We want a small self-driving rover, about the footprint of a robot mower, that carries light sensors over a floodlit football pitch and logs a grid of points by itself. It's for our own research group's experiments, about five a year, and we'll keep changing the electronics, so everything has to come apart again. It carries seven of our potted sensors (30.5 mm across, 36.6 tall, 55 g, one 10-32 hole in the base 12.2 off centre, lead from the middle of the base). Four look out sideways and one looks up, all between 1 and 1.5 m above the grass. Two more look up from below 350 mm, one on each side. Allow 0.8 kg for the complete upper sensor group.

It should do at least 0.4 m/s, run 3 hours on a charge, know its position to a few centimetres and survive rain and hosing to IP65. It has to climb a 10 degree ramp, clear 40 mm under the body and leave no scuffs when it turns, or the groundsman throws us out. One person lifts it into a car: under 14 kg, at most 650 long and 550 wide, and the tall part must come off with hand tools. Anyone nearby must be able to stop it without aiming, with less than 30 N wherever they press. It must stop even if the computer has hung, and stay stopped until someone deliberately resets it.

Cost matters in a middling way: good positioning and sensors are worth paying for, tooling isn't. We have a normal university workshop (welding, lathes, mills, woodwork, sheet metal, laser cutting, several kinds of 3D printer) and the usual outside suppliers for castings, mouldings, circuit boards, springs, heat treatment and coatings.

**Design reasoning**

The awkward part of this brief is a sensor head above one metre on something that one person can lift. I estimate 11.4 kg; a sum over the pieces comes nearer 12.2 kg, so I use 12.2 kg, or 120 N, for loads.

**Staying upright, and leaving the grass alone**

Four driven wheels would climb best, but they turn by dragging tyres sideways. With a 325 mm wheelbase and friction of 0.6, a turn on the spot has to overcome about 0.6 × 120 × 0.16 = 12 N m of scrubbing, all of it on the turf. I take two driven wheels at the rear and two free casters in front, and steer by the difference in wheel speed.

The mast could stand over the drive axle. I put it 262 mm ahead. The centre of mass then lies about 125 mm ahead of the axle and 245 mm high, so the rover tips backward at atan(125/245) = 27 degrees. With mast, box, head and bridge (about 2.6 kg) over the axle, the 125 shrinks to about 69 mm and the angle to 16 degrees, which is thin on a 10 degree ramp.

Tipping also limits what the mast can feel. The strongest steady forward push at head height, with the casters turned forward, is 120 × 270/1196 = 27 N. That gives 27 × 0.893 = 24 N m at the mast's foot. A 31.75 mm square aluminium tube with 2 mm walls has a section modulus of about 2,200 mm³, so it sees 11 MPa, or about three times that at the edges of its screw holes. Stiffness decides the size: on a rigid foot the head swings at about 16 Hz, and a 20 mm tube would halve that. The same tube makes the beam below.

That beam is a bridge on two printed legs, so the mast's moment reaches the cover at two feet 288 mm apart. Each foot has two M6 bolts into an aluminium block under the cover. The legs also carry the two low sensors on side arms, 210 mm from the middle.

**Wheels, torque and grip**

The wheels are 240 mm across. A 150 mm wheel would put the axle at 75 mm and the 74 mm motor flange only 38 mm off the ground. On the 10 degree ramp I need 21 N for the slope and about 12 N for rolling on grass: 33 N, or 2.0 N m a wheel. A 24 V brushless motor with 0.045 N m through 150:1 at 70% gives 4.7 N m, and 11 N m at the drivers' current limit; the gear is rated 15. At 6,000 rpm the wheel turns 40 times a minute, 0.5 m/s.

The gear's stock 8 mm shaft ends 26 mm outside the tub's pad, while the tread's middle lies 48 mm out. So the shaft gives torque only. It floats, keyed, in a stainless axle that runs in two 15 × 24 × 5 bearings in a turned aluminium flange. A wheel carries about 37 N; the outer bearing sees 37 × 39.5/16 = 91 N. The flange also holds the lip seal, and the whole drive bolts in from outside.

Each tyre is two rings cut from 14 mm EPDM sheet, because a moulded tyre would need a mould for ten wheels a year. Sixteen bulb keys lock each ring into the printed drum, between the wheel's shield and an outer lip. A bond would keep a worn tyre from coming off, and the keys don't need it: if one key took all of a wheel's grip, 37 × 0.6 = 22 N, its neck of 4 × 14 mm would see 0.4 MPa. The second ring sits two keys round, 45 degrees, or two and a half lug pitches, so the lugs stagger.

The casters are 100 mm acetal wheels on one-sided stainless forks with 35 mm trail. One turned pin design serves as swivel spindle and as wheel axle, each time with two sealed stainless 608 bearings.

**A printed shell that keeps water out**

At five a year no mould pays. A folded aluminium body would push the satellite antenna outside. I print tub, cover and console with 3 mm walls and seal them with paint: ASA for tub and console, PETG for cover and top panel. The tub is 553 mm long, more than common printers take, so tub and cover are each made in two halves, dowelled and screwed at a bulkhead. Cement would join them for good, so a bead of sealant along the outer edge, where a blade can cut it, keeps the water out, and the screws carry the load. Lifted by nose and tail, with 57 N at the nose, the tub's joint sees 57 × 0.224 = 13 N m, or 13/(2 × 0.041) = 160 N in each of its two lower screws.

Tub and cover meet on a 5 mm sponge cord in a 3.4 mm groove, a squeeze of 32%, under 14 M4 screws. Two large prints won't agree in length, so the cover's holes are 5.2 mm. Foam gaskets seal console, panel, switch plate, hatch and mast box. Two membrane vents let tub and console breathe. A hollow post stands on the left rear corner, and the radio's rod antenna on the right.

Flat parts are laser cut, with the electronics tray, caster forks and mast clamps bent afterwards. The mast's foot is milled from aluminium, because its spigot has to fit the tube.

**A stop that needs little aim**

A mushroom button has to be aimed at. I make the rear of the top deck one orange key, 170 × 84 mm, hinged on two arms 120 mm apart under the dark panel, 44 mm ahead of the key's front edge. Hinging right at the edge would leave that edge dead. Two springs of 0.65 N/mm hold it up. At the point of trip they make about 620 N mm about the hinge: 5 N at the rear edge, 14 N at the front. To stay under 30 N at the front, the switch's button may need at most (30 × 44 − 620)/94 = 7 N. A beam between the arms resists twist when a corner is pressed.

The switch is normally closed and lies in the feed of the stop relay, so no software is involved. When the relay drops, it lays a resistor across the motor rail and brakes both wheels. Only a separate reset button pulls it in again.

**Supply, leads and getting back inside**

At 35 W, three hours need 105 Wh; the lithium-ion pack holds 126 Wh. It sits low between the motors and comes out downward, behind a hatch with six screws and a steel strap. One tray carries the main board, two motor drivers, computer, satellite receiver, inertial unit and radio. A box on the mast digitises all seven sensors, so a single trunk cable with sealed M12 plugs runs down to the body. The head's five leads have couplings on the mast. The cover's leads lie in loops, so it can lift by 250 mm before anything is unplugged.

Assembly starts with inserts and the joined tub, then drives, casters, tray and battery. The cover is completed on the bench, plugged in and closed. Wheels, bridge, mast, head and box follow, then calibration.

**Against the brief**

- Sensor heights: met. The side sensors' centres are at 1,196 mm, the top one's face at 1,314 and the low ones at 277. All seven fit: their seats are 30.9 mm wide, with the screw 12.2 mm off centre.
- Upper group of 0.8 kg: met in the mast, with some 33 MPa at its holes against a yield of about 170; weigh it once built. Not shown for the cover: the same push pulls with 27 × 1.022/(2 × 0.051) = 270 N at a bolt of each foot, and stress and creep in its 3 mm of PETG have to be worked out.
- Speed: met by calculation, 0.5 m/s at 24 V and about 0.44 at the 21 V of a nearly empty pack. Run time: 3.6 h at 35 W, or 126/38 = 3.3 h with 3 W for the brakes below, to be tested on grass. Below 3 × 38/126 = 90% of its capacity the pack must be replaced.
- Position: satellite receiver with corrections; to be tested.
- Logging a grid by itself: not shown. The software for route and logging still has to be written and tried.
- IP65: to be tested. Paint on printed walls is the doubtful part.
- Size: met as drawn, open with rollers and strips. 478 mm wide over the hub caps; 553 long, or 585 with the casters turned forward.
- Mass: met on estimate as drawn, 11.4 to 12.2 kg; to be weighed with rollers, brakes and strips.
- Clearance: met under the body, 48 mm at the hatch's screw heads. The caster forks reach down to 38 mm beside their wheels, short of 40, so their ends must be trimmed by 2 mm.
- Ramp: torque is met. Grip needs a friction of 0.37 going up forwards and 0.49 in reverse, so wet grass, which can give less, is to be tested; if the wheels slip, they need lugs deeper than 6 mm or more weight on them.
- Turf marks: to be tested.
- Transport: met. Four foot bolts and one plug free the bridge with its mast.
- Stop force: to be tested, worst at the front corners. Stopping without aim is open: a press on the deck beside the key does nothing. I have to ask the group whether the key is large enough; if not, it must grow. Stopping without the computer is met by the circuit. Staying stopped is met on the flat and missed on a ramp, where it can creep.
- Coming apart: met as drawn. The electronics are behind 14 screws in the body and eight at the mast box. The halves of tub and cover part once four screws in each are out and the sealant is cut, and a tyre slides off its drum behind six screws. The sealed joints and the tyres on their keys alone have to be tested under load.
- Cost: not costed. Nothing needs a mould.

The rover has weak spots, and I can't accept the first three. A backward push of only 13 N at the head tips the rover. Two rollers behind the tail must catch it; their height and reach have to be worked out for the foot of the ramp and for 40 mm of clearance. There is no holding brake, so it can creep when stopped on a ramp. Each motor needs a spring-applied brake that opens only while the motor rail is live. At 14 kg the ramp pulls with 24 N, so 24 × 0.12/(2 × 150) = 0.01 N m at each motor is enough; whether a brake can be had that runs on 1.5 W and passes over the battery cradle, 10 mm below the motor's axis, has to be checked. It has no bumper or lift sensor; a blocked wheel shows only in motor current and speed. Contact strips across the full width at nose and tail, in series with the stop key's switch, must stop it on touch; how far they have to give must be tested. For all three, 65 mm of length and 1.8 kg are left; I still have to see whether rollers and strips can share that length. The mast hides a strip of sky about 9 degrees wide from each low sensor, and its box hides more; the bridge's leg hides sky up to 22 degrees above the horizon. Calibration can't bring back a floodlight hidden there, so the logging must use the other low sensor, by a rule still to be worked out. Opening the body means 14 screws.

I haven't drawn rollers, brakes or contact strips into the model that follows. All three hold up its release, and so do the load tests of sealed joints and tyres.

design.py (build123d, millimetres) builds the pieces and their assembly, and ends with product, the parts list, where each made piece names the folder of its shop programs. Its other words: bodies: what moves as one, the first standing still; joins: how the copies of a body hold; joints: a tree, each at 0 in the pose drawn; stops: copies that meet at the end of a range; couples: gears, screws, belts and cables; followers: pushed along until they touch; rolls: how it runs on the floor; springs: their two ends; cables: drawn only; order: each copy with the way it comes from, and how far; show: about six seconds of the product at work; along: threaded on before the wire is fixed; yearly: how many are made in a year; spec: the ratings, loads, sizes and flows of such a product; drives: what moves each axis; tools: tool points with their payload; unit: two parts of one bought reducer or screw. Part 1 of 4:

FILE: design.py
"""X runs along the drive axle to the right, y forward, z up; the origin lies on the floor under the middle of the axle."""

import math
from functools import cache

from build123d import *


# Fastenings in printed pieces
CLEAR = {2.2: 2.6, 2.9: 3.4, 3.5: 4, 4.2: 4.8, 4: 4.5, 5: 5.5, 6: 6.6}
RIM_HOLE, CONSOLE_HOLE = 5.2, 5  # for M4; they take up how two large prints differ in length, 1 mm over the rim and 0.9 over the console
PILOT = {2.2: 1.7, 2.9: 2.3, 3.5: 2.8, 4.2: 3.3}
INSERT_D, INSERT_LENGTH, INSERT_DEPTH, BOSS_D = 5, 6, 9.5, 11  # M4 heat-set inserts, drawn without the knurl that melts into their hole
DOWEL_D, DOWEL_GLUED, DOWEL_FREE = 4, 4.1, 4.3
PEG_D, PEG_L, PRINT_PLAY = 5, 4, 0.3  # printed pegs and tenons locate the pieces that are screwed face to face
PEG_SLOT_L = 6.2  # of two pegs, one centres in a hole and the other clocks in a slot that points at it
FOOT_WASHER, KEY_WASHER = (6.4, 18, 1.6), (4.3, 12, 1)  # M6 and M4 to ISO 7093
WHEEL_WASHER, HUB_WASHER, BONDED_SEAL = (8.4, 16, 1.6), (4.3, 9, 0.8), (4.5, 7, 1)  # M8 and M4 to ISO 7089; M4 sealing washer
PANEL_SCREW_SEAL = (4.1, 7.2, 1)  # M3.5 sealing washer
EDGE, LEAD = 0.5, 0.8  # chamfers of turned pieces: on edges, and on ends that enter something

# Chassis: half of the rim in plan, as (x, y, corner radius), from the rear to the nose
RIM = [(140, -130, 26), (165, -102, 26), (165, 50, 20), (126, 84, 12), (126, 196, 12), (168, 228, 20), (168, 300, 20), (104, 330, 12), (90, 402, 26)]
WALL, RIM_Z, FLANGE_T, FLOOR_Z = 3, 148, 4, 56
MID_FLOOR_Z, NOSE_FLOOR_Z = 96, 112  # the floor steps up to clear the casters
KEEL = [(-150, 107, 0), (-99, FLOOR_Z, 10), (150, FLOOR_Z, 10), (186, MID_FLOOR_Z, 8), (280, MID_FLOOR_Z, 8), (296, NOSE_FLOOR_Z, 6), (420, NOSE_FLOOR_Z, 0), (420, 170, 0), (-150, 170, 0)]
TUB_INSET_FOOT, TUB_INSET_TOP, TUB_WALL_TOP_Z, RIM_T = 13, 7.3, 136, 5
SPLIT_Y = 190  # tub and cover are each joined from two prints here, to fit the printer
JOINT_REAR_T, JOINT_FRONT_T, JOINT_INSET = 6, 12, 58
TUB_JOINT = [(50, 107), (78, 134)]  # (x, z) of the joint's screws
TUB_DOWEL = (96, 112)
COVER_JOINT, COVER_DOWEL = [(36, 176), (100, 162)], (82, 176)
CORD_D, CORD_INSET, GROOVE_W, GROOVE_DEPTH = 5, 5, 6.4, 3.4  # sponge cord, squeezed by a third
LIP_INSET, LIP_H, LIP_GAP = 8.6, 3, (RIM_HOLE - 4) / 2  # the cover has as much room round the tub's lip as round its screws
RIM_LUGS = [(104, -134), (168.5, -50), (149, 69), (130, 176), (150, 209), (134, 320), (55, 406)]
LUG_SIDES = (0, 2, 3, 4, 5, 7, 9)  # the side of the rim that each stands on, from the rear
LUG_H, LUG_FLARE, LUG_BLEND, LUG_WEB_H, LUG_WEB_W = 12, 45, 4, 19, 6  # each lug is an ear that flares into the rim, and on the tub stands on a web
RIM_SCREW_L, RIM_SCREW_FLANGE = 10, (9.4, 0.8)  # M4 to ISO 7380-2; at 0.5 N m its flange bears with 13 MPa
NOSE_RIB_HALF, NOSE_RIB_PROUD = 60, 2  # a rib across the tub's nose joins its two lugs and meets an obstacle before the cover does
RECESS_W, RECESS_Z0, RECESS_Z1, RECESS_Y, REAR_PLATE_T, REAR_PLATE_SCREW_X = 108, 92, 136, -114, 2, 44
SILL_Y, SILL_TOP_Y = -135, -124  # the recess's frame stands out toward its sill
VENT_X, VENT_Z, VENT_Y, VENT_PILOT, VENT_BOSS_D = -47, 81, -120, 6.6, 14

# Cover
LEDGE_Z, PAD_Z, SKIRT_INSET, SKIRT_LEAN = 174, 197, 3, 0.136
CROWN_HALF, CROWN_EDGE_HALF, CROWN_EDGE_Z, CROWN_TOP_Z, CROWN_END_Y = 122.5, 118, 184, 196, 218
HUMP_X, HUMP_Y0, HUMP_Y1, HUMP_Z = 100, -4, 46, 194
CHEEK_FOOT, CHEEK_TOP, CHEEK_Z = (30, 121, -135, -48), (86, 105, -78, -68), 205  # x0, x1, y0, y1
CHEEK_BLEND, FLANGE_BLEND = 2, 0.8
HOOD = [(222.4, 112, 84, 233), (265, 108, 76, 222), (320, 92, 62, 197), (384, 74, 50, 179)]  # y, half width at the foot and at the top, top z
HOOD_SOCKET_Y, HOOD_SOCKET_Z, HOOD_BOSS_D, HOOD_BOSS_H = 237, 233, 28, 10  # its seat stands clear of the hood, for a spanner
PAD_GLAND, PAD_GLAND_D, GLAND_H, GLAND_BORE, GLAND_LEAD_R, GLAND_SQUEEZE = (58, 102), 16, 25, 10, 2.5, 0.5  # M16, with a slit insert for three leads
GLAND_BEND_R = 10  # the leads end their bend at the mouth of the gland and pass it straight
SWITCH_BOX = (-152, -111, 95, 160)  # x0, x1, y0, y1
SWITCH_BOX_Z0, SWITCH_BOX_Z1, SWITCH_PLATE_T, SWITCH_SCREW_EDGE = 157, 209, 1.9, 6
SWITCH_X, MAIN_SWITCH_Y, MAIN_SWITCH_D = -131.5, 135, 22
SWITCH_STOP_D, SWITCH_SEAL_BAND, SWITCH_SEAL_CORNER = 5.5, 4, 11
SOCKET_Z, SOCKET_W, SOCKET_H = 197, 10, 14
POST_X, POST_Y, POST_SCREW_Y, POST_FOOT_T, POST_FOOT_R, POST_TOP_Z = 146, -64, 34, 7, 22, 257
ROD_X, ROD_Y, ROD_SEAT_Z, ROD_TOP_Z = 139, -60, 186, 314

# Console, dark panel and stop key
CONSOLE = [(64, -90, 10), (109, -28, 24), (109, 176, 24), (88, 222, 14)]
CONSOLE_EAVES = [(46, -118, 50), (113, -30, 26), (113, 177, 26), (91, 226, 14)]
CONSOLE_TOP = [(44, -68, 20), (86, -24, 24), (90, 168, 24), (72, 214, 14)]
EAVES_Z, CONSOLE_Z = 222, 239
CONSOLE_LUGS, CONSOLE_LUG_T = [(68, -95), (114, 37), (114, 178)], 10
CONSOLE_FOOT_W, CONSOLE_FOOT_H, CONSOLE_LIP_W, CONSOLE_SEAL_PLAY = 7, 3, 1.5, 0.5  # a foot inside its rim holds the gasket between two lips
CONSOLE_VENT, CONSOLE_VENT_BOSS_D, CONSOLE_VENT_H = (-40, 110), 18.4, 7  # the sealed console breathes into the tub
COAX_GROMMET_D, COAX_GROMMET_T = 15, 1.5  # shuts the antenna lead's hole in the console's roof
RAIL_Y0, RAIL_Y1, RAIL_Z, RAIL_OUT = 46, 140, 221, 5
RESET_Y, RESET_Z, RESET_D, RESET_L, RESET_PAD_W = 12, 210, 12, 22, 22  # in the console's right wall
PANEL_FOOT = [(83, 28, 3), (87, 165, 24), (68, 210, 16)]
PANEL_TOP = [(73, 28, 3), (76, 158, 22), (60, 198, 14)]
PANEL_REAR_Z, PANEL_FRONT_Z, PANEL_WALL = 266, 257, 2.5
PANEL_SCREWS = [(40, 48), (58, 168)]
PANE_INSET, SEAM_W, SEAM_DEPTH = 9, 1.2, 0.6
PANEL_ROOM = [(84.5, 78, 3), *PANEL_FOOT[1:]]  # the antenna's sealed room, ahead of the key's hinge
PANEL_SEAL, PANEL_SEAL_BAND = [(80.5, 82, 6), (84, 164, 22), (66, 207, 14)], 3
KEY = [(48, -58, 9), (77, -24, 16), (85, 26, 7)]
KEY_Z0, KEY_Z1, KEY_LEAN, KEY_WALL, KEY_TRAVEL = 248, 268, 6, 2.5, 1.5
PLINTH_Z, PLINTH_INSET = 252, 5.5
PLINTH_STEP_Y, PLINTH_STEP_Z = -6, 249  # the plinth steps down, so that the key's front corners don't land on it
KEY_BEAM_Y0, KEY_REST_Y, KEY_REST_GAP = -4, 19, 2.2  # a rest under the beam's middle lands under a blow, after the switch has tripped
HINGE_X, HINGE_Y, HINGE_Z, HINGE_EYE_R, HINGE_CHEEK_T, HINGE_PLAY = 60, 70, 247.5, 5, 5.5, 0.5
KEY_ARM_W, KEY_ARM_Z0, KEY_ARM_Y0, KEY_ARM_SLOT_Z, KEY_NOTCH_Y, KEY_NOTCH_Z = 10, 244, 4, 261.5, 16, 253.5
KEY_PIN_L, KEY_CLIP = 25, (3.2, 7, 0.6)  # grooved clevis pin, and its clip to DIN 6799: groove, outside, thickness
SPRING_X, SPRING_Y, SPRING_D, SPRING_WIRE, SPRING_FREE, SPRING_COILS = 32, -22, 10, 0.7, 17, 4
SPRING_FITTED = KEY_Z1 - KEY_WALL - PLINTH_Z
KEEPER_Y, KEEPER_D, BUFFER_X, BUFFER_D, KEY_RIB_H, POST_PLAY = -38, 7, 20, 10, 7, 1.2  # the key's stops, up and down
STOP_Y, STOP_D, STOP_L, STOP_BUTTON_H, STOP_TRAVEL = -24, 16, 24, 4.6, 2.5  # stop switch under the key
PUSHER_D, PUSHER_Z = 8, 244  # it clears the button by 0.4 and drives it in by 2; the contact opens within 1.3
DRAIN_W, DRAIN_H = 10, 1.5
GROUND_PLATE_Y, GROUND_PLATE_D, GROUND_PLATE_T, GROUND_SCREW_X = 140, 100, 1.21, 42
FOAM_T, FOAM_GROOVE = 2, 1.4

# Battery bay, reached from below
PACK_W, PACK_L, PACK_H, PACK_Y, PACK_Z, PACK_PLAY, PACK_PAD_T = 70, 136, 40, 10, 64, 1.5, 3
PACK_SOCKET_Y, PACK_SOCKET_H = 50, 8
BAY_TOP_Z, CRADLE_T, CRADLE_SCREWS, BAY_RIBS, BAY_RIB_PLAY = 106, 4, (28, 76), (22, 45), 0.25
STRAP_W, STRAP_T, STRAP_SCREW_Y = 16, 1.9, 77
HATCH_W, HATCH_L, HATCH_T, HATCH_SCREWS = 112, 194, 6, (49, 80)
HATCH_SEAL_W, HATCH_SEAL_L, HATCH_SEAL_BAND, HATCH_SEAL_T, HATCH_RECESS = 86, 186, 5, 3, 2
BLANK_Y, BLANK_D, BLANK_T, BLANK_OPENING, BLANK_SCREW_R, BLANK_RING = 235, 82, 4, 50, 36, (56, 2)

# Electronics
TRAY_Z, TRAY_T, TRAY_HALF, TRAY_Y0, TRAY_Y1, TRAY_EDGE_H, TRAY_BEND_R = 145, 1.9, 113, -92, 178, 11.5, 2
TRAY_POSTS = [(94, -76), (94, 56), (94, 166)]
TRAY_LEAD_HOLES, GROMMET_HOLE, GROMMET_BORE = [(-68, 36), (68, 36), (0, 66)], 24, 18  # the plugs of motors and battery pass
STANDOFF_H, STANDOFF_D, BOARD_T = 8, 4.2, 1.6
BOARD_Z = TRAY_Z + STANDOFF_H
MAIN_BOARD, MAIN_AT = (104, 128), (0, -22)
DRIVER_BOARD, DRIVER_AT = (48, 84), (81, -22)
BOARD_HOLE_EDGE, BOARD_HOLE_D, BOARD_CORNER_R, MAIN_MIDDLE_HOLE_Y = 4, 3.2, 2, -14
COMPUTER, COMPUTER_AT, COMPUTER_HOLES = (85, 56), (-48, 128), [(x, y) for x in (-39, 19) for y in (-24.5, 24.5)]  # Raspberry Pi pattern, 58 x 49
RECEIVER, RECEIVER_AT, RECEIVER_HOLES = (44, 44), (82, 134), [(x, y) for x in (-19, 19) for y in (-19, 19)]
INERTIAL, INERTIAL_AT, INERTIAL_HOLES = (26, 22), (28, 164), [(-10, 0), (10, 0)]
RADIO, RADIO_AT, RADIO_HOLES = (52, 28), (-62, 76), [(-22, -4), (22, -4)]
ACQUISITION_BOARD = (48, 84)
# Sockets: reference -> middle of the pin row on its board
MAIN_SOCKETS = {"J1": (0, 56), "J2": (-19, 56), "J3": (-36, 56), "J4": (18, 56), "J5": (32, 56), "J6": (-45, 2), "J7": (45, 2), "J8": (-45, -37), "J9": (45, -37), "J10": (-45, 36), "J11": (45, 24), "J12": (45, 42)}
DRIVER_SOCKETS = {"J1": (10, 35), "J2": (0, -37), "J3": (-7, 35), "J4": (-19.5, -22)}
SENSOR_SOCKETS = [(-15, 28), (-5, 28), (-16, 10), (5, 28), (15, 28), (-6.5, 10), (3, 10)]
TRUNK_SOCKET = (14.5, 10)

# Drive unit; z runs outward from the pad on the tub's wall
AXLE_Z, PAD_X, PAD_T, MOTOR_HOLE = 120, 169, 17, 42.6
GEAR_D, GEAR_L, MOTOR_L, ENCODER_L, GEAR_RATIO = 42, 54, 54, 10, 150
GEAR_PILOT_D, GEAR_PILOT_L, GEAR_SCREW_R, GEAR_PILOT_PLAY = 25, 2, 17.5, 0.06  # standard face of a 42 mm planetary gear
GEAR_SHAFT_D, GEAR_SHAFT_L, GEAR_KEY, GEAR_KEY_END = 8, 25, (3, 16, 1.2), 2  # its stock shaft; key to DIN 6885: width, length, height over the shaft
FLANGE_D, FLANGE_PLATE_T, FLANGE_NOSE_D, FLANGE_L = 74, 5, 48, 33
FLANGE_SCREWS, FLANGE_COUNTERBORE = (27, 15), (7.5, 5.2)
GASKET_D, GASKET_BORE, GASKET_T, GASKET_RECESS_D, GASKET_RECESS = 52, 43, 1.5, 54, 1.2
BALL, BALLS_Z, BALL_SEAT, BALL_SHOULDER_D, BALL_SEAT_Z = (15, 24, 5), (6, 22), 23.99, 21.5, 3.5  # two 6802, pressed into M7 seats on either side of a shoulder
SEAL, SEAL_Z = (17, 25, 5), 28
AXLE_START_Z, AXLE_SEAT, AXLE_BORE, AXLE_BORE_L, AXLE_KEYWAY = 3.7, 15.005, 8.03, 12.5, 1.4  # the gear's shaft floats in the bore and gives torque only
AXLE_FLOOR_Z, AXLE_RELIEF_D, AXLE_RELIEF_L = GASKET_RECESS + GEAR_SHAFT_L + 1, 11.4, 3.5  # the broach runs in and out through a relief
CIRCLIP_GROOVE_D, CIRCLIP_GROOVE_W, CIRCLIP_T = 14.3, 1.1, 1  # DIN 471 size 15
LAND_Z, HUB_Z, HUB_L, STUD_D, STUD_L = BALLS_Z[1] + BALL[2], 34.5, 13.5, 8, 14
SHAFT_HEX, HEX_PLAY, HEX_BLANK_D, HEX_MOUTH_D, HEX_END_Z = 10, 0.05, 11.3, 12.2, HUB_Z + HUB_L - 0.5
HUB_FLANGE_D, HUB_FLANGE_T, HUB_NOSE_D, HUB_NOSE_PLAY, HUB_SCREW_R = 48, 6.5, 20, 0.2, 18

# Drive wheel; z runs outward from its inner face
WHEEL_X, WHEEL_W, WHEEL_R, TREAD_R, DRUM_R, SIDE_R = 201, 32, 120, 114, 108, 113
WHEEL_PHASE = {-1: 80, 1: 26}
SHIELD_T, SHIELD_HOLE, CENTRE_T, CENTRE_WALL, WEB_T, RING_LIP_T = 2, 54, 13, 3.2, 2.4, 2
RING_Z = SHIELD_T + CENTRE_T
TREAD_W = (WHEEL_W - SHIELD_T - RING_LIP_T) / 2
HUB_POCKET = HUB_Z + HUB_FLANGE_T - (WHEEL_X - PAD_X) - SHIELD_T
LUGS, LUG_ROOT, LUG_TIP, LUG_PHASE, ROW_TURN = 20, 17, 12, 1, 45
TREAD_KEYS, TREAD_KEY_D, TREAD_KEY_NECK, TREAD_KEY_R, TREAD_PLAY = 16, 6, 4, 104.5, 0.1  # bulbs on necks lock the tread into the drum without a bond, between the shield and the ring's lip
TRIM_R, TRIM_RIM, TRIM_HUB_R, TRIM_HUB_T, TRIM_GAP = 94, 6, 31, 6, 0.4
TAB_R, TAB_HALF, TAB_FLARE, TABS, TAB_SCREW_R = 78, 12, 32, 3, 87
WINDOW, WINDOW_SLOPE = [(36, 12, 7), (87, 12, 7), (80, 37, 30), (64, 60, 7), (31, 30, 7)], 5.5
CAP_FOOT_R, CAP_FACE_R, CAP_H, CAP_WALL = 29, 22, 17, 2.4
SNAP_R, SNAP_T, SNAP_W, SNAP_BARB, SNAP_LEDGE = 18.6, 1.8, 15, 0.5, 3

# Casters
CASTER_X, CASTER_Y, TRAIL, CASTER_R, CASTER_W = 138, 360, 35, 50, 26
CASTER_BEARING = (8, 22, 7)  # 608, stainless and sealed on both sides
HOUSING_SEAT, CASTER_WHEEL_SEAT, PIN_SEAT = 21.99, 21.92, 7.98  # the outer rings are pressed in up to a shoulder; the inner rings slide on
SPACER_D, SPACER_L, BEARING_LIP, LIP_BORE = 21.8, 10, 2, 18
STACK = 2 * CASTER_BEARING[2] + SPACER_L
FORK_T, FORK_R, FORK_Z, FORK_LEG_X, FORK_TOP_HALF, FORK_END_R, FORK_HOLE = 4.76, 5, 105, 17.5, 15, 12, 8.2
PIN_COLLAR_D, PIN_COLLAR_T, PIN_SHOULDER_D, PIN_SHOULDER_Z, PIN_THREAD_L, PIN_END = 14, 3.5, 11.5, 6.5, 16, 3
PIN_SOCKET, PIN_SOCKET_DEPTH, PIN_PILOT_D, PIN_PILOT_DEPTH = 4.05, 4.5, 4.2, 5.5  # for a 4 mm key to ISO 2936, which holds the pin while a spanner turns its nut
CLIP_GROOVE_D, CLIP_T, CLIP_GROOVE_W = 6, 0.7, 0.8  # DIN 6799 size 6
PIN_GROOVE_Z, PIN_TOP_Z = PIN_SHOULDER_Z + STACK + 0.05, PIN_SHOULDER_Z + STACK + PIN_END
SWIVEL_Z = FORK_Z + FORK_T + PIN_SHOULDER_Z - BEARING_LIP
HOUSING_D, HOUSING_PLAY, HOUSING_FLANGE_D, HOUSING_FLANGE_T, HOUSING_SCREW_R = 30, 0.2, 47, 6, 19.5  # the bracket stands on the housing's flange
BRACKET_SEAT_Z, BRACKET_T, BRACKET_KNEE_Z, BRACKET_R, BRACKET_FOOT_R = SWIVEL_Z + HOUSING_FLANGE_T, 16, 126, 26, 19
BRACKET_TOP_Z = BRACKET_SEAT_Z + BRACKET_T
SWIVEL_CAP_D, SWIVEL_CAP_T, SWIVEL_CAP_H = 50, 8, 28
CASTER_COVER_D, CASTER_COVER_T, CASTER_SCREW_R, CASTER_PHASE = 92, 4.5, 28, 60
CASTER_EDGE, CASTER_PILOT_DEPTH, CASTER_POCKET_D, CASTER_POCKET_DEPTH = 4, 11, 25, 22

# Bridge and mast, of 1 1/4 inch square tube
TUBE, TUBE_WALL, TUBE_R = 31.75, 2, 2
SPIGOT = TUBE - 2 * TUBE_WALL - 0.35
MAST_Y, BRIDGE_Z, LEG_X, LEG_W, GUSSET = 262, 297, 128, 32, 29
TENON_L, TENON_SCREWS = 38, (10, 28)
FOOT_L, FOOT_T, FOOT_BOLT_Y = 70, 7, 25.5
BACKING_W, BACKING_L, BACKING_H, BACKING_THREAD, BACKING_DRILL = 19.05, 65, 15.875, 10.5, 13  # 3/4 x 5/8 inch bar
BACKING_FRAME_T, BACKING_FRAME_H = 3, 4
RIVET_NUT_D, RIVET_NUT_HOLE, RIVET_NUT_L, RIVET_NUT_HEAD_D, RIVET_NUT_THREAD = 9, 9.1, 14.5, 10, 9  # M6 with a flush head
ARM_Z0, ARM_Z1, ARM_END_X, ARM_W, POD_X, POD_SEAT, ARM_SCREWS = 214, 245, 232, 48, 210, 5, (8, 224)
ARM_END_RIM, ARM_END_RECESS = 3, 0.8
ARM_TENON_W, ARM_TENON_H, ARM_TENON_Z = 20, 8, 236
MAST_FOOT_L, MAST_FOOT_T, MAST_BOLT_X, MAST_SPIGOT_L, MAST_SCREWS_Z, SPIGOT_R, SPIGOT_LEAD = 136, 6, 53, 60, (16, 46), 3, 1
MAST_Z = BRIDGE_Z + MAST_FOOT_T
TIES_Z, TIE_W, TIE_T = [1111, 1089, 880, 690, 578, 420], 3.6, 1
BEAM_TIE_X = -74  # it holds the left pod's lead
COUPLING_D, COUPLING_L, COUPLING_Z = 10, 80, 982  # mated M8 plugs in the leads of the head
LEAD_D, LEAD_PITCH, TRUNK_D = 2.8, 3, 4.5
TRUNK_THREAD, TRUNK_SOCKET_THREAD, TRUNK_SOCKET_H, TRUNK_PLUG_L, TRUNK_ELBOW = 12, 16, 8, 36, (18, 26)  # M12 A-coded to IEC 61076-2-101
TRUNK_HEX, TRUNK_NUT_T, NUT_TRAP_PLAY, NUT_TRAP_H = 19, 3, 0.4, 4  # a hexagonal pocket holds each nut, and the socket is tightened from outside before its tail is plugged in

# Mast box
BOX_W, BOX_H, BOX_DEPTH, BOX_Z, BOX_R, LID_T, LID_PAD_T = 80, 115, 52, 494, 4, 4, 5
BOX_Y = MAST_Y - TUBE / 2 - LID_PAD_T - LID_T
LID_SCREWS, BOX_BOSS_H = (31.5, 49), 8
CLAMP_Z, CLAMP_W, CLAMP_T, CLAMP_R, CLAMP_SCREW_X, CLAMP_HALF, CLAMP_GAP = 28, 16, 1.52, 1.6, 27, 33, 0.4
CLAMP_INSIDE, CLAMP_DEPTH = TUBE + 0.2, TUBE - CLAMP_GAP
BOX_PIN_L = 10  # half of it in the lid; it sets the box's height on the mast
BOX_SOCKET, BOX_SOCKET_TURN, BOX_PLUG_TURN = (15, 36), 30, 185  # x, distance from the lid
BOX_CAP, BOX_CAP_D, BOX_CAP_H = (8, 26), 14, 1.5
# Two slit grommets take the sensors' finished leads from the side; the lid squeezes them into their pockets
ENTRY_X, ENTRY_W, ENTRY_L, ENTRY_SQUEEZE, ENTRY_RIB, ENTRY_PITCH = 12, 21, 19, 0.6, (1.5, 11), 9
ACQUISITION_Z = 6  # the board's middle over the box's

# Head
HEAD_Z, HEAD_HUB, HEAD_SOCKET, HEAD_BOLT_Z, HEAD_ARM_L, TOP_BLOCK, TOP_BLOCK_H = 1196, 50, 30, -10, 35, 46, 63
MAST_L = HEAD_Z - HEAD_HUB / 2 + HEAD_SOCKET - MAST_Z
ARM_SCREW_AT, TOP_SCREW_AT, HEAD_SCREW_GRIP = (19.5, 10), (17.5, 17.5), 5
SENSOR_D, SENSOR_H, SENSOR_TOP_D, SENSOR_HOLE_R, SENSOR_THREAD = 30.5, 36.6, 19, 12.2, 4.83  # 10-32 UNF
HEAD_SEAT, SEAT_FLOOR, SEAT_ROOM_D, LEAD_HOLE = 6.6, 4.4, 34, 11  # a sensor's plug passes straight through its seat and out of the holder's open root
LEAD_SLOT, LEAD_DROP, HUB_ROOF = 7, 14, 3  # the leads are then laid into open slots, which take two side by side

UP, DOWN, FORE, AFT = (0, 0, 1), (0, 0, -1), (0, 1, 0), (0, -1, 0)
SIDES = (-1, 1)
ON, UNDER = (Align.CENTER, Align.CENTER, Align.MIN), (Align.CENTER, Align.CENTER, Align.MAX)


# ---------------------------------------------------------------- shared features

def seat(x, y, z, way=UP):
    """A place whose z looks along way; screws and holes go in against it."""
    return Plane((x, y, z), x_dir=(0, 1, 0) if way[0] else (1, 0, 0), z_dir=way).location


def both(points):
    return [(side * p[0], *p[1:]) for side in SIDES for p in points]


def four(x, y):
    return [(i * x, j * y) for i in SIDES for j in SIDES]


def level(points, z, way=UP):
    return [seat(x, y, z, way) for x, y in points]


def circle(radius, count, start=0):
    return [(radius * math.cos(a), radius * math.sin(a)) for a in (math.radians(start + 360 * k / count) for k in range(count))]


def deeper(places, depth):
    return [place * Pos(0, 0, -depth) for place in places]


def within(frames, places):
    return [frame * place for frame in frames for place in places]


def drill(places, d, depth):
    with Locations(*places):
        Cylinder(d / 2, depth, align=UNDER, mode=Mode.SUBTRACT)


def boss(places, d, depth):
    with Locations(*places):
        Cylinder(d / 2, depth, align=UNDER)


def post(places, width, depth):
    with Locations(*places):
        Box(width, width, depth, align=UNDER)


def lead_in(place, d, size=0.5):
    with Locations(place):
        Cone(d / 2 - size, d / 2 + size, 2 * size, align=UNDER, mode=Mode.SUBTRACT)


def block(x0, x1, y0, y1, z0, z1, mode=Mode.ADD):
    with Locations(((x0 + x1) / 2, (y0 + y1) / 2, (z0 + z1) / 2)):
        Box(abs(x1 - x0), abs(y1 - y0), abs(z1 - z0), mode=mode)


def mirrored(half):
    return [*half, *((-x, y, r) for x, y, r in reversed(half))]


def oblong(x0, x1, y0, y1, r):
    return [(x0, y0, r), (x1, y0, r), (x1, y1, r), (x0, y1, r)]


def centred(w, h, r):
    return oblong(-w / 2, w / 2, -h / 2, h / 2, r)


def rounded(corners, inset=0.0, plane=Plane.XY):
    """The face inside corners (x, y, radius), which run anticlockwise, drawn in by inset all round."""
    stops = []
    for before, here, after in zip(corners[-1:] + corners[:-1], corners, corners[1:] + corners[:1]):
        a, b = (Vector(here[:2]) - Vector(before[:2])).normalized(), (Vector(after[:2]) - Vector(here[:2])).normalized()
        point = Vector(here[:2]) + Vector(-a.Y - b.Y, a.X + b.X) * (inset / (1 + a.dot(b)))
        turn = math.atan2(a.cross(b).Z, a.dot(b))
        radius = here[2] and max(here[2] - math.copysign(1, turn) * inset, 0.8)
        run, rise = radius * math.tan(abs(turn) / 2), radius * (1 / math.cos(turn / 2) - 1)
        stops.append([point - a * run, point + (b - a).normalized() * rise, point + b * run] if radius else [point])
    edges = []
    for here, after in zip(stops, stops[1:] + stops[:1]):
        if len(here) > 1:
            edges.append(Edge.make_three_point_arc(*here))
        edges.append(Edge.make_line(here[-1], after[0]))
    return plane.from_local_coords(Face(Wire(edges)))


def plan(corners, z, inset=0.0):
    return rounded(corners, inset, Plane.XY.offset(z))


def prism(corners, z0, z1, inset=0.0, mode=Mode.ADD):
    extrude(plan(corners, z0, inset), z1 - z0, dir=UP, mode=mode)


def band(corners, z0, z1, outer, inner, mode=Mode.ADD):
    """A closed wall or groove between two insets of an outline."""
    extrude(Face(plan(corners, z0, outer).outer_wire(), [plan(corners, z0, inner).outer_wire()]), z1 - z0, dir=UP, mode=mode)


def turned(profile, mode=Mode.ADD):
    """Revolves corners (radius, z) or (radius, z, fillet) about z."""
    revolve(rounded([(*p, 0)[:3] for p in profile], plane=Plane.XZ), Axis.Z, mode=mode)


def hexagon(across, z0, z1, mode=Mode.ADD):
    prism([(x, y, 0) for x, y in circle(across / math.sqrt(3), 6)], z0, z1, mode=mode)


def nut_trap(place, depth):
    """The hole for a trunk socket, and behind the wall the pocket that keeps its nut from turning."""
    drill([place], TRUNK_SOCKET_THREAD + 0.4, WALL)
    with BuildSketch(Plane(place).offset(-WALL)) as pocket:
        RegularPolygon((TRUNK_HEX + NUT_TRAP_PLAY) / 2, 6, major_radius=False)
    extrude(pocket.sketch, -depth, mode=Mode.SUBTRACT)


def peg(places):
    with Locations(*places):
        Cylinder(PEG_D / 2, PEG_L - LEAD, align=ON)
        with Locations((0, 0, PEG_L - LEAD)):
            Cone(PEG_D / 2, PEG_D / 2 - LEAD, LEAD, align=ON)


def wrap(circles):
    """The corners of a band drawn tight round circles (x, y, radius)."""
    circles = list(dict.fromkeys(max(circles, key=lambda c: c[0] * x + c[1] * y + c[2]) for x, y in circle(1, 90)))
    normals = [math.atan2(b[1] - a[1], b[0] - a[0]) - math.acos((a[2] - b[2]) / math.dist(a[:2], b[:2])) for a, b in zip(circles, circles[1:] + circles[:1])]
    corners = []
    for (x, y, r), before, after in zip(circles, normals[-1:] + normals[:-1], normals):
        half = (after - before) % math.tau / 2
        corners.append((x + r * math.cos(before + half) / math.cos(half), y + r * math.sin(before + half) / math.cos(half), r))
    return corners


def ear(lug, a, b):
    """The corners of a lug that stands outside the rim's side from a to b: foot, tip and foot."""
    along, flare = (Vector(b[:2]) - Vector(a[:2])).normalized(), math.radians(LUG_FLARE)
    out = Vector(along.Y, -along.X)
    stand = (Vector(lug) - Vector(a[:2])).dot(out)
    root, reach = Vector(lug) - out * stand, stand + BOSS_D / 2 / math.sin(flare)
    foot = along * (reach * math.tan(flare))
    return [(p.X, p.Y, r) for p, r in ((root - foot, LUG_BLEND), (root + out * reach, BOSS_D / 2), (root + foot, LUG_BLEND))]


def board_holes(size):
    return four(size[0] / 2 - BOARD_HOLE_EDGE, size[1] / 2 - BOARD_HOLE_EDGE)


def shifted(points, by):
    return [(x + by[0], y + by[1]) for x, y in points]


# ---------------------------------------------------------------- places

OUTLINE = mirrored(RIM)
RIM_SEATS = level(both(RIM_LUGS), RIM_Z + FLANGE_T)
RIM_SIDES = list(zip(OUTLINE[-1:] + RIM, RIM + OUTLINE[len(RIM):]))
EARS = {side: ear(lug, *RIM_SIDES[side]) for side, lug in zip(LUG_SIDES, RIM_LUGS)}
EARED_OUTLINE = mirrored([corner for side in range(len(RIM_SIDES)) for corner in EARS.get(side, []) + RIM[side:side + 1]])
TUB_JOINT_SEATS = [seat(x, SPLIT_Y - JOINT_REAR_T, z, AFT) for x, z in both(TUB_JOINT)]
TUB_DOWEL_SEATS = [seat(x, SPLIT_Y - JOINT_REAR_T, z, AFT) for x, z in both([TUB_DOWEL])]
COVER_JOINT_SEATS = [seat(x, SPLIT_Y - JOINT_REAR_T, z, AFT) for x, z in both(COVER_JOINT)]
COVER_DOWEL_SEATS = [seat(x, SPLIT_Y - JOINT_REAR_T, z, AFT) for x, z in both([COVER_DOWEL])]
RECESS_Z = (RECESS_Z0 + RECESS_Z1) / 2
REAR_PLATE_SEATS = [seat(side * REAR_PLATE_SCREW_X, RECESS_Y - REAR_PLATE_T, RECESS_Z, AFT) for side in SIDES]
VENT_SEAT = seat(VENT_X, VENT_Y, VENT_Z, AFT)
HATCH_POINTS = [(side * HATCH_SCREWS[0], k * HATCH_SCREWS[1]) for side in SIDES for k in (-1, 0, 1)]
HATCH_SEATS = level(shifted(HATCH_POINTS, (0, PACK_Y)), FLOOR_Z - HATCH_T, DOWN)
STRAP_SEATS = level([(0, PACK_Y + side * STRAP_SCREW_Y) for side in SIDES], PACK_Z - STRAP_T, DOWN)
CRADLE_SEATS = level(shifted(four(*CRADLE_SCREWS), (0, PACK_Y)), BAY_TOP_Z + CRADLE_T)
BLANK_SEATS = level(shifted(circle(BLANK_SCREW_R, 4, 45), (0, BLANK_Y)), MID_FLOOR_Z - BLANK_T, DOWN)
TRAY_SEATS = level(both(TRAY_POSTS), TRAY_Z + TRAY_T)
DRIVERS_AT = both([DRIVER_AT])
MAIN_HOLES = board_holes(MAIN_BOARD) + both([(MAIN_BOARD[0] / 2 - BOARD_HOLE_EDGE, MAIN_MIDDLE_HOLE_Y)])
BOARD_POINTS = shifted(MAIN_HOLES, MAIN_AT) + [p for at in DRIVERS_AT for p in shifted(board_holes(DRIVER_BOARD), at)]
MODULE_POINTS = shifted(COMPUTER_HOLES, COMPUTER_AT) + shifted(RECEIVER_HOLES, RECEIVER_AT) + shifted(INERTIAL_HOLES, INERTIAL_AT) + shifted(RADIO_HOLES, RADIO_AT)

DRIVES = [Plane((side * PAD_X, 0, AXLE_Z), x_dir=(0, side, 0), z_dir=(side, 0, 0)).location for side in SIDES]
SHAFTS = [drive * Rot(0, 0, WHEEL_PHASE[side]) for drive, side in zip(DRIVES, SIDES)]
WHEELS = deeper(SHAFTS, PAD_X - WHEEL_X)
FLANGE_POINTS, GEAR_POINTS, HUB_POINTS, TAB_POINTS = four(*FLANGE_SCREWS), circle(GEAR_SCREW_R, 4), circle(HUB_SCREW_R, 3), circle(TAB_SCREW_R, TABS, 60)
FLANGE_SEATS, GEAR_SEATS = within(DRIVES, level(FLANGE_POINTS, FLANGE_PLATE_T)), within(DRIVES, level(GEAR_POINTS, FLANGE_L - FLANGE_COUNTERBORE[1]))
HUB_SEATS = within(WHEELS, level(HUB_POINTS, RING_Z + TRIM_HUB_T))

CASTERS = [Pos(side * CASTER_X, CASTER_Y, 0) for side in SIDES]
SWIVELS = deeper(CASTERS, -SWIVEL_Z)
CASTER_WHEELS = [seat(side * (CASTER_X - FORK_LEG_X + PIN_SHOULDER_Z - BEARING_LIP), CASTER_Y - TRAIL, CASTER_R, (side, 0, 0)) for side in SIDES]
CASTER_AXES = SWIVELS + CASTER_WHEELS
SWIVEL_POINTS, CASTER_POINTS = circle(HOUSING_SCREW_R, 3, 90), circle(CASTER_SCREW_R, 3, CASTER_PHASE)
CASTER_POCKETS = circle(CASTER_SCREW_R + 1, 3, CASTER_PHASE + 60)

CONSOLE_SEATS = level(both(CONSOLE_LUGS), PAD_Z + CONSOLE_LUG_T)
PANEL_SEATS = level(both(PANEL_SCREWS), CONSOLE_Z - WALL, DOWN)
GROUND_POINTS, STOP_SEAT = both([(GROUND_SCREW_X, GROUND_PLATE_Y)]), seat(0, STOP_Y, CONSOLE_Z)
SWITCH_MID = ((SWITCH_BOX[0] + SWITCH_BOX[1]) / 2, (SWITCH_BOX[2] + SWITCH_BOX[3]) / 2)
SWITCH_PLATE = (SWITCH_BOX[1] - SWITCH_BOX[0], SWITCH_BOX[3] - SWITCH_BOX[2])
SWITCH_POINTS = four(SWITCH_PLATE[0] / 2 - SWITCH_SCREW_EDGE, SWITCH_PLATE[1] / 2 - SWITCH_SCREW_EDGE)
SWITCH_TOP_Z = SWITCH_BOX_Z1 + SWITCH_PLATE_T
SOCKET_SEAT = seat(SWITCH_X, SWITCH_BOX[2], SOCKET_Z, AFT)
POST_POINTS = [(0, side * POST_SCREW_Y) for side in SIDES]
POSTS = [Pos(side * POST_X, POST_Y, LEDGE_Z) for side in SIDES]
HOOD_SOCKET, CONSOLE_GLAND, RESET_SEAT = seat(0, HOOD_SOCKET_Y, HOOD_SOCKET_Z), seat(*PAD_GLAND, PAD_Z), seat(CONSOLE[1][0], RESET_Y, RESET_Z, (1, 0, 0))
CONSOLE_VENT_SEAT = seat(*CONSOLE_VENT, PAD_Z + CONSOLE_VENT_H)
GLAND_POINTS = circle(GLAND_LEAD_R, 3, 90)
COAX_HOLE = seat(*shifted(GLAND_POINTS, PAD_GLAND)[0], CONSOLE_Z)
HINGE_HALF = KEY_ARM_W / 2 + HINGE_PLAY + HINGE_CHEEK_T
KEY_PINS = [seat(side * (HINGE_X - HINGE_HALF), HINGE_Y, HINGE_Z, (-side, 0, 0)) for side in SIDES]
KEY_CLIP_Z = -2 * HINGE_HALF - 0.2 - KEY_CLIP[2]

LEGS = [Pos(0, MAST_Y, 0) * Rot(0, 0, 90 - 90 * side) for side in SIDES]
LEG_MID_X, BEAM_Z = LEG_X + LEG_W / 2, BRIDGE_Z - TUBE / 2
FOOT_POINTS = [(LEG_MID_X, side * FOOT_BOLT_Y) for side in SIDES]
FOOT_SEATS = within(LEGS, level(FOOT_POINTS, LEDGE_Z + FOOT_T))
TENON_SEATS = [seat(side * (LEG_X - d), MAST_Y + TUBE / 2, BEAM_Z, FORE) for side in SIDES for d in TENON_SCREWS]
ARM_SEATS = [seat(LEG_X + LEG_W - 10, side * ARM_SCREWS[0], ARM_SCREWS[1], (-1, 0, 0)) for side in SIDES]
BACKING_SEATS = level([(0, y) for _, y in FOOT_POINTS], BACKING_H)
MAST_BOLT_POINTS = both([(MAST_BOLT_X, 0)])
BEAM_BOLT_SEATS = [seat(TUBE / 2, 0, LEG_X + x, (1, 0, 0)) for x, _ in MAST_BOLT_POINTS]
BEAM_SCREW_SEATS = [seat(0, TUBE / 2, LEG_X + side * (LEG_X - d), FORE) for side in SIDES for d in TENON_SCREWS]
MAST_FOOT_SEATS, MAST_HEAD_SEAT = [seat(0, TUBE / 2, z, FORE) for z in MAST_SCREWS_Z], seat(0, TUBE / 2, HEAD_Z + HEAD_BOLT_Z - MAST_Z, FORE)
SPIGOT_SEATS = [seat(0, SPIGOT / 2, MAST_FOOT_T + z, FORE) for z in MAST_SCREWS_Z]
MAST_FOOT_OUTLINE, SPIGOT_OUTLINE = centred(MAST_FOOT_L, TUBE, 4), centred(SPIGOT, SPIGOT, SPIGOT_R)
BOX = Plane((0, BOX_Y, BOX_Z), x_dir=(1, 0, 0), z_dir=AFT).location
BOARD_SEAT_Z = BOX_DEPTH - WALL - BOX_BOSS_H
ACQUISITION_POINTS = shifted(board_holes(ACQUISITION_BOARD), (0, ACQUISITION_Z))
ACQUISITION = BOX * Pos(0, ACQUISITION_Z, BOARD_SEAT_Z) * Rot(0, 180, 0)
LID_SEATS = within([BOX], level(four(*LID_SCREWS), -LID_T, DOWN))
BOX_SOCKET_SEAT = seat(BOX_SOCKET[0], -BOX_H / 2, BOX_SOCKET[1], AFT) * Rot(0, 0, BOX_SOCKET_TURN)
BOX_PLUG = BOX * BOX_SOCKET_SEAT * Pos(0, 0, TRUNK_SOCKET_H) * Rot(0, 0, -BOX_PLUG_TURN)
ENTRY_SEATS = [seat(side * ENTRY_X, -BOX_H / 2, ENTRY_W / 2 - ENTRY_SQUEEZE, FORE) for side in SIDES]
ENTRY_POINTS = four(ENTRY_PITCH / 2, ENTRY_PITCH / 2)
COUPLING_OUT, LEAD_OUT = (TUBE + COUPLING_D) / 2, (TUBE + LEAD_D) / 2 + 0.1
TIED_POINTS = four(LEAD_OUT, LEAD_PITCH) + four(LEAD_PITCH, LEAD_OUT)
COUPLING_POINTS = [(COUPLING_OUT, 0), (COUPLING_D / 2 + 0.1, COUPLING_OUT), (-COUPLING_D / 2 - 0.1, COUPLING_OUT), (-COUPLING_OUT, 0), (0, -COUPLING_OUT)]
CLAMP_POINTS = four(CLAMP_SCREW_X, CLAMP_Z)
BOX_PIN_SEAT, MAST_PIN_SEAT = seat(0, CLAMP_Z, -LID_T - LID_PAD_T, DOWN), seat(0, -TUBE / 2, BOX_Z + CLAMP_Z - MAST_Z, AFT)

HEAD = Pos(0, MAST_Y, HEAD_Z)
HEAD_ARMS = [Rot(0, 0, 90 * k) * Rot(90, 0, 0) * Pos(0, 0, HEAD_HUB / 2) for k in range(4)]
HEAD_TOP = Pos(0, 0, HEAD_HUB / 2)
ARM_POINTS, TOP_POINTS = ([(side * x, side * y) for side in SIDES] for x, y in (ARM_SCREW_AT, TOP_SCREW_AT))
ARM_PEGS, TOP_PEGS = ([(-x, y) for x, y in points] for points in (ARM_POINTS, TOP_POINTS))
SENSORS = [*within([HEAD], deeper(HEAD_ARMS, HEAD_SEAT - HEAD_ARM_L)), HEAD * HEAD_TOP * Pos(0, 0, TOP_BLOCK_H - HEAD_SEAT), *within(LEGS, [Pos(POD_X, 0, ARM_Z1 - POD_SEAT)])]


# ---------------------------------------------------------------- tub

@cache
def tub_body(wall=0.0):
    """The tub's outside, or with wall the room in it."""
    with BuildPart() as body:
        sections = [plan(OUTLINE, FLOOR_Z - 1, TUB_INSET_FOOT + wall), plan(OUTLINE, TUB_WALL_TOP_Z, TUB_INSET_TOP + wall)]
        if wall:
            sections.append(plan(OUTLINE, RIM_Z + 2 * LIP_H, TUB_INSET_TOP + wall))
        else:
            sections.append(plan(OUTLINE, RIM_Z - RIM_T))
        loft(sections, ruled=True)
        if not wall:
            prism(EARED_OUTLINE, RIM_Z - RIM_T, RIM_Z)
        extrude(rounded(KEEL, wall, Plane.YZ), 200, both=True, mode=Mode.INTERSECT)
    return body.part


def lug_web(corners):
    """The sections that carry an ear down past its insert, and from there at 45 degrees into the wall"""
    left, tip, right = (Vector(c[:2]) for c in corners)
    root, narrow = (left + right) / 2, (right - left).normalized() * (LUG_WEB_W / 2)
    out = (tip - root).normalized()
    sunk = root - out * (TUB_INSET_TOP + WALL)

    def section(z, left, tip, right, radius, depth):
        return plan([(p.X, p.Y, r) for p, r in ((left - out * depth, 0), (left, 0), (tip, radius), (right, 0), (right - out * depth, 0))], z)

    upright = [section(z, left, tip, right, BOSS_D / 2, TUB_INSET_TOP + WALL + 1) for z in (RIM_Z - RIM_T, RIM_Z - LUG_H)]
    return [*upright, section(RIM_Z - LUG_H - LUG_WEB_H, sunk - narrow, sunk + out * 1.5, sunk + narrow, 1, 1)]


@cache
def tub():
    """The whole tub with its rim, seal groove, screw lugs and the bulkhead at the joint."""
    with BuildPart() as room:
        add(tub_body(WALL))
        block(-200, 200, SPLIT_Y - JOINT_REAR_T, SPLIT_Y + JOINT_FRONT_T, 0, RIM_Z - 5, Mode.SUBTRACT)
        gap = RIM[3][0] - JOINT_INSET
        extrude(rounded(oblong(-gap, gap, MID_FLOOR_Z + 19, RIM_Z + 20, 12), plane=Plane.XZ.offset(-SPLIT_Y)), 14, both=True)
    with BuildPart() as part:
        add(tub_body())
        band(OUTLINE, RIM_Z, RIM_Z + LIP_H, LIP_INSET, LIP_INSET + 2 * WALL)
        with BuildPart():
            for corners in list(EARS.values())[:-1]:
                loft(lug_web(corners), ruled=True)
            mirror(about=Plane.YZ)
        with BuildPart():  # the nose rib, whose underside runs into the wall at 45 degrees
            root, rim, tip = RIM[-1][1] - TUB_INSET_FOOT, RIM[-1][1] - 1, RIM_LUGS[-1][1] + BOSS_D / 2 + NOSE_RIB_PROUD
            wide, knee = NOSE_RIB_HALF + tip - rim, RIM_Z - LUG_H + 1
            prism(mirrored([(wide, root, 0), (wide, rim, 0), (NOSE_RIB_HALF, tip, 8)]), NOSE_FLOOR_Z, RIM_Z)
            extrude(rounded([(root, knee - tip + root, 0), (tip + 1, knee + 1, 0), (tip + 1, RIM_Z, 0), (root, RIM_Z, 0)], plane=Plane.YZ), RIM[-1][0], both=True, mode=Mode.INTERSECT)
        add(room.part, mode=Mode.SUBTRACT)
        lugs = deeper(RIM_SEATS, FLANGE_T)
        for side in SIDES:  # pads for the motor flanges
            pad = FLANGE_D / 2
            extrude(rounded([(-pad, AXLE_Z - pad, 24), (pad, AXLE_Z - pad, 24), (pad, RIM_Z, 0), (-pad, RIM_Z, 0)], plane=Plane.YZ.offset(side * PAD_X)), PAD_T, dir=(-side, 0, 0))
        band(OUTLINE, RIM_Z - GROOVE_DEPTH, RIM_Z, CORD_INSET - GROOVE_W / 2, CORD_INSET + GROOVE_W / 2, Mode.SUBTRACT)
        drill(lugs, INSERT_D, INSERT_DEPTH)
    return part.part

def make_rear_tub():
    bay_w, bay_l = PACK_W + 2 * PACK_PLAY, PACK_L + 2 * PACK_PLAY
    with BuildPart() as part:
        add(tub())
        split(bisect_by=Plane.XZ.offset(-SPLIT_Y), keep=Keep.TOP)
        drill(TUB_JOINT_SEATS, CLEAR[4], JOINT_REAR_T)
        drill(TUB_DOWEL_SEATS, DOWEL_FREE, JOINT_REAR_T)
        # motor seats
        drill(DRIVES, MOTOR_HOLE, PAD_T + 5)
        for drive in DRIVES:
            lead_in(drive, MOTOR_HOLE - 0.2, 0.4)
        drill(deeper(FLANGE_SEATS, FLANGE_PLATE_T), INSERT_D, INSERT_DEPTH)
        # rear recess and vent
        low, high = RECESS_Z0 - WALL, RECESS_Z1 + WALL
        frame = [(SILL_Y, low, 0), (RECESS_Y + WALL, low, 0), (RECESS_Y + WALL, high, 0), (SILL_TOP_Y, high, 0), (SILL_Y, RECESS_Z0 + WALL, 0)]
        extrude(rounded(frame, plane=Plane.YZ), RECESS_W / 2 + WALL, both=True)
        boss(deeper(REAR_PLATE_SEATS, REAR_PLATE_T), 9, 12)
        extrude(rounded(oblong(-RECESS_W / 2, RECESS_W / 2, RECESS_Z0, RECESS_Z1, 2), plane=Plane.XZ.offset(-RECESS_Y)), RECESS_Y - SILL_Y, dir=AFT, mode=Mode.SUBTRACT)
        drill(deeper(REAR_PLATE_SEATS, REAR_PLATE_T), PILOT[2.9], 9)
        boss([VENT_SEAT], VENT_BOSS_D, 10)
        drill([VENT_SEAT], VENT_PILOT, 12)
        # battery bay
        with Locations((0, PACK_Y, FLOOR_Z + 1)):
            Box(bay_w + 2 * WALL, bay_l + 2 * WALL, BAY_TOP_Z - FLOOR_Z - 1, align=ON)
            Box(STRAP_W + 14, 2 * STRAP_SCREW_Y + 22, PACK_Z + 12 - FLOOR_Z - 1, align=ON)
        post(deeper(CRADLE_SEATS, CRADLE_T), 10, BAY_TOP_Z - FLOOR_Z - 1)
        for x, y in shifted(HATCH_POINTS, (0, PACK_Y)):
            block(math.copysign(CRADLE_SCREWS[0], x), x + math.copysign(BOSS_D / 2, x), y - BOSS_D / 2, y + BOSS_D / 2, FLOOR_Z + 1, FLOOR_Z + INSERT_DEPTH + 2.5)
        with Locations((0, PACK_Y, FLOOR_Z)):
            Box(bay_w, bay_l, BAY_TOP_Z - FLOOR_Z, align=ON, mode=Mode.SUBTRACT)
            Box(STRAP_W + 4, 2 * STRAP_SCREW_Y + 18, PACK_Z - FLOOR_Z, align=ON, mode=Mode.SUBTRACT)
        with Locations((0, PACK_Y, FLOOR_Z + 2)):  # ribs that centre the pack
            with Locations(*four(PACK_W / 2 + BAY_RIB_PLAY + 1, BAY_RIBS[1]), *four(BAY_RIBS[0], PACK_L / 2 + BAY_RIB_PLAY + 1)):
                Box(2, 2, BAY_TOP_Z - FLOOR_Z - 2, align=ON)
        drill(deeper(CRADLE_SEATS, CRADLE_T), PILOT[3.5], 11)
        drill(deeper(HATCH_SEATS, HATCH_T) + deeper(STRAP_SEATS, STRAP_T), INSERT_D, INSERT_DEPTH)
        # posts for the tray, and ribs that tie floor and walls together
        with BuildPart() as ribs:
            post(deeper(TRAY_SEATS, TRAY_T), BOSS_D, TRAY_Z - FLOOR_Z)
            for x, y in both(TRAY_POSTS):
                block(x, math.copysign(PAD_X, x), y - WALL / 2, y + WALL / 2, FLOOR_Z, AXLE_Z - 8)
            for y in (-45, 45):
                for side in SIDES:
                    block(side * (bay_w / 2 + 1), side * PAD_X, y - WALL / 2, y + WALL / 2, FLOOR_Z, FLOOR_Z + 18)
            block(-PAD_X, PAD_X, 124, 124 + WALL, FLOOR_Z, FLOOR_Z + 18)
            add(tub_body(WALL / 2), mode=Mode.INTERSECT)
        drill(deeper(TRAY_SEATS, TRAY_T), INSERT_D, INSERT_DEPTH)
    return part.part


def make_front_tub():
    def bracket(side, reach, z):
        corners = [(CASTER_X + reach, CASTER_Y + reach, reach), (80, CASTER_Y + reach, 0), (80, 300, 0), (CASTER_X + reach - 14, 296, 0), (CASTER_X + reach, CASTER_Y - 18, 30)]
        return plan([(side * x, y, r) for x, y, r in corners][::side], z)

    with BuildPart() as part:
        for side in SIDES:
            loft([bracket(side, BRACKET_FOOT_R, NOSE_FLOOR_Z + 0.5), bracket(side, BRACKET_R, BRACKET_KNEE_Z), bracket(side, BRACKET_R, BRACKET_TOP_Z)], ruled=True)
        add(tub_body(WALL / 2), mode=Mode.SUBTRACT)
        add(tub())
        split(bisect_by=Plane.XZ.offset(-SPLIT_Y), keep=Keep.BOTTOM)
        drill(deeper(TUB_JOINT_SEATS, JOINT_REAR_T), INSERT_D, INSERT_DEPTH)
        drill(deeper(TUB_DOWEL_SEATS, JOINT_REAR_T), DOWEL_GLUED, 10)
        for side, caster in zip(SIDES, CASTERS):
            room, far = HOUSING_FLANGE_D / 2 + 0.5, 2 * BRACKET_R
            prism(oblong(*sorted((side * (CASTER_X - room), side * (CASTER_X + far))), CASTER_Y - room, CASTER_Y + far, room), NOSE_FLOOR_Z, BRACKET_SEAT_Z, mode=Mode.SUBTRACT)
            drill([caster * Pos(0, 0, BRACKET_TOP_Z)], HOUSING_D + HOUSING_PLAY, BRACKET_T)
            lead_in(caster * seat(0, 0, BRACKET_SEAT_Z, DOWN), HOUSING_D + HOUSING_PLAY)
        drill(within(CASTERS, level(SWIVEL_POINTS, BRACKET_TOP_Z)), CLEAR[4], BRACKET_T)
        post(deeper(BLANK_SEATS, BLANK_T + 1), 9, 11)
        drill(deeper(BLANK_SEATS, BLANK_T), PILOT[3.5], 10)
        drill([seat(0, BLANK_Y, MID_FLOOR_Z, DOWN)], BLANK_OPENING, 10)
    return part.part


def make_floor_blank():
    bore, cord = BLANK_RING
    with BuildPart() as part:
        spigot = BLANK_OPENING / 2 - 0.25
        turned([(0, 0), (BLANK_D / 2 - 0.5, 0), (BLANK_D / 2, 0.5), (BLANK_D / 2, BLANK_T), (spigot, BLANK_T), (spigot, BLANK_T + 2.2), (spigot - 0.8, BLANK_T + 3), (spigot - 3, BLANK_T + 3), (spigot - 3, BLANK_T - 1.5), (0, BLANK_T - 1.5)])
        turned([(bore / 2 - 0.3, BLANK_T - 0.75 * cord), (bore / 2 + cord + 0.5, BLANK_T - 0.75 * cord), (bore / 2 + cord + 0.5, BLANK_T), (bore / 2 - 0.3, BLANK_T)], Mode.SUBTRACT)
        drill(level(circle(BLANK_SCREW_R, 4, 45), BLANK_T), CLEAR[3.5], BLANK_T)
    return part.part


def make_rear_plate():
    with BuildPart() as part:
        prism(centred(RECESS_W - 1, RECESS_Z1 - RECESS_Z0 - 1, 2), 0, REAR_PLATE_T)
        drill(level(both([(REAR_PLATE_SCREW_X, 0)]), REAR_PLATE_T), CLEAR[2.9], REAR_PLATE_T)
    return part.part


def make_battery_hatch():
    """The gasket lies in a recess, so that the hatch seats hard on the tub"""
    with BuildPart() as part:
        prism(centred(HATCH_W, HATCH_L, 10), 0, HATCH_T)
        chamfer(part.edges().group_by(Axis.Z)[0], 1)
        prism(centred(HATCH_SEAL_W, HATCH_SEAL_L, 8), HATCH_T - HATCH_RECESS, HATCH_T, -0.5, Mode.SUBTRACT)
        drill(level(HATCH_POINTS, HATCH_T), CLEAR[4], HATCH_T)
    return part.part


def make_hatch_gasket():
    with BuildPart() as part:
        band(centred(HATCH_SEAL_W, HATCH_SEAL_L, 8), 0, HATCH_SEAL_T, 0, HATCH_SEAL_BAND)
    return part.part


def make_battery_strap():
    with BuildPart() as part:
        prism(centred(STRAP_W, 2 * STRAP_SCREW_Y + 14, 3), 0, STRAP_T)
        drill(level([(0, side * STRAP_SCREW_Y) for side in SIDES], STRAP_T), CLEAR[4], STRAP_T)
    return part.part


def make_battery_cradle():
    """A ribbed lattice over the bay; the pack's socket looks up through a front window"""
    w, length = PACK_W + 2 * PACK_PLAY + 2 * WALL, 2 * CRADLE_SCREWS[1] + 12
    with BuildPart() as part:
        prism(centred(w, length, 6), 0, CRADLE_T)
        for x in (-12, 12):
            block(x - 1.2, x + 1.2, -length / 2, length / 2, CRADLE_T, CRADLE_T + 6)
        for y0, y1 in ((-66, -24), (-18, 18), (24, 66)):
            for x0, x1 in ((-33, -16), (16, 33)):
                prism(oblong(x0, x1, y0, y1, 4), 0, CRADLE_T, mode=Mode.SUBTRACT)
        prism(oblong(-8, 8, 42, 68, 4), 0, CRADLE_T, mode=Mode.SUBTRACT)
        drill(level(four(*CRADLE_SCREWS), CRADLE_T), CLEAR[3.5], CRADLE_T)
    return part.part


def make_battery_pad():
    """Foam between pack and cradle, squeezed by a third"""
    with BuildPart() as part:
        prism(oblong(-14, 14, -62, 32, 4), 0, PACK_PAD_T)
    return part.part


def make_electronics_tray():
    """One sheet for all boards, with its long edges turned up"""
    inner, outer = TRAY_HALF - TRAY_T, TRAY_BEND_R + TRAY_T
    with BuildPart() as part:
        section = mirrored([(TRAY_HALF, 0, outer), (TRAY_HALF, TRAY_EDGE_H, 0), (inner, TRAY_EDGE_H, 0), (inner, TRAY_T, TRAY_BEND_R)])
        extrude(rounded(section, plane=Plane.XZ.offset(-TRAY_Y0)), TRAY_Y1 - TRAY_Y0, dir=FORE)
        drill(level(both(TRAY_POSTS), TRAY_T), CLEAR[4], TRAY_T)
        drill(level(BOARD_POINTS + MODULE_POINTS, TRAY_T), STANDOFF_D, TRAY_T)
        drill(level(TRAY_LEAD_HOLES, TRAY_T), GROMMET_HOLE, TRAY_T)
    return part.part


def bare_board(size, holes):
    with BuildPart() as part:
        prism(centred(*size, BOARD_CORNER_R), 0, BOARD_T)
        drill(level(holes, BOARD_T), BOARD_HOLE_D, BOARD_T)
    return part.part


def make_main_board():
    return bare_board(MAIN_BOARD, MAIN_HOLES)


def make_driver_board():
    return bare_board(DRIVER_BOARD, board_holes(DRIVER_BOARD))


def make_acquisition_board():
    return bare_board(ACQUISITION_BOARD, board_holes(ACQUISITION_BOARD))


# ---------------------------------------------------------------- cover

def cover_skirt(wall, z0):
    top = HOOD[0][3] + 10
    with BuildPart() as body:
        loft([plan(OUTLINE, z, SKIRT_INSET + wall + SKIRT_LEAN * (z - RIM_Z - FLANGE_T)) for z in (z0, top)], ruled=True)
    return body.part
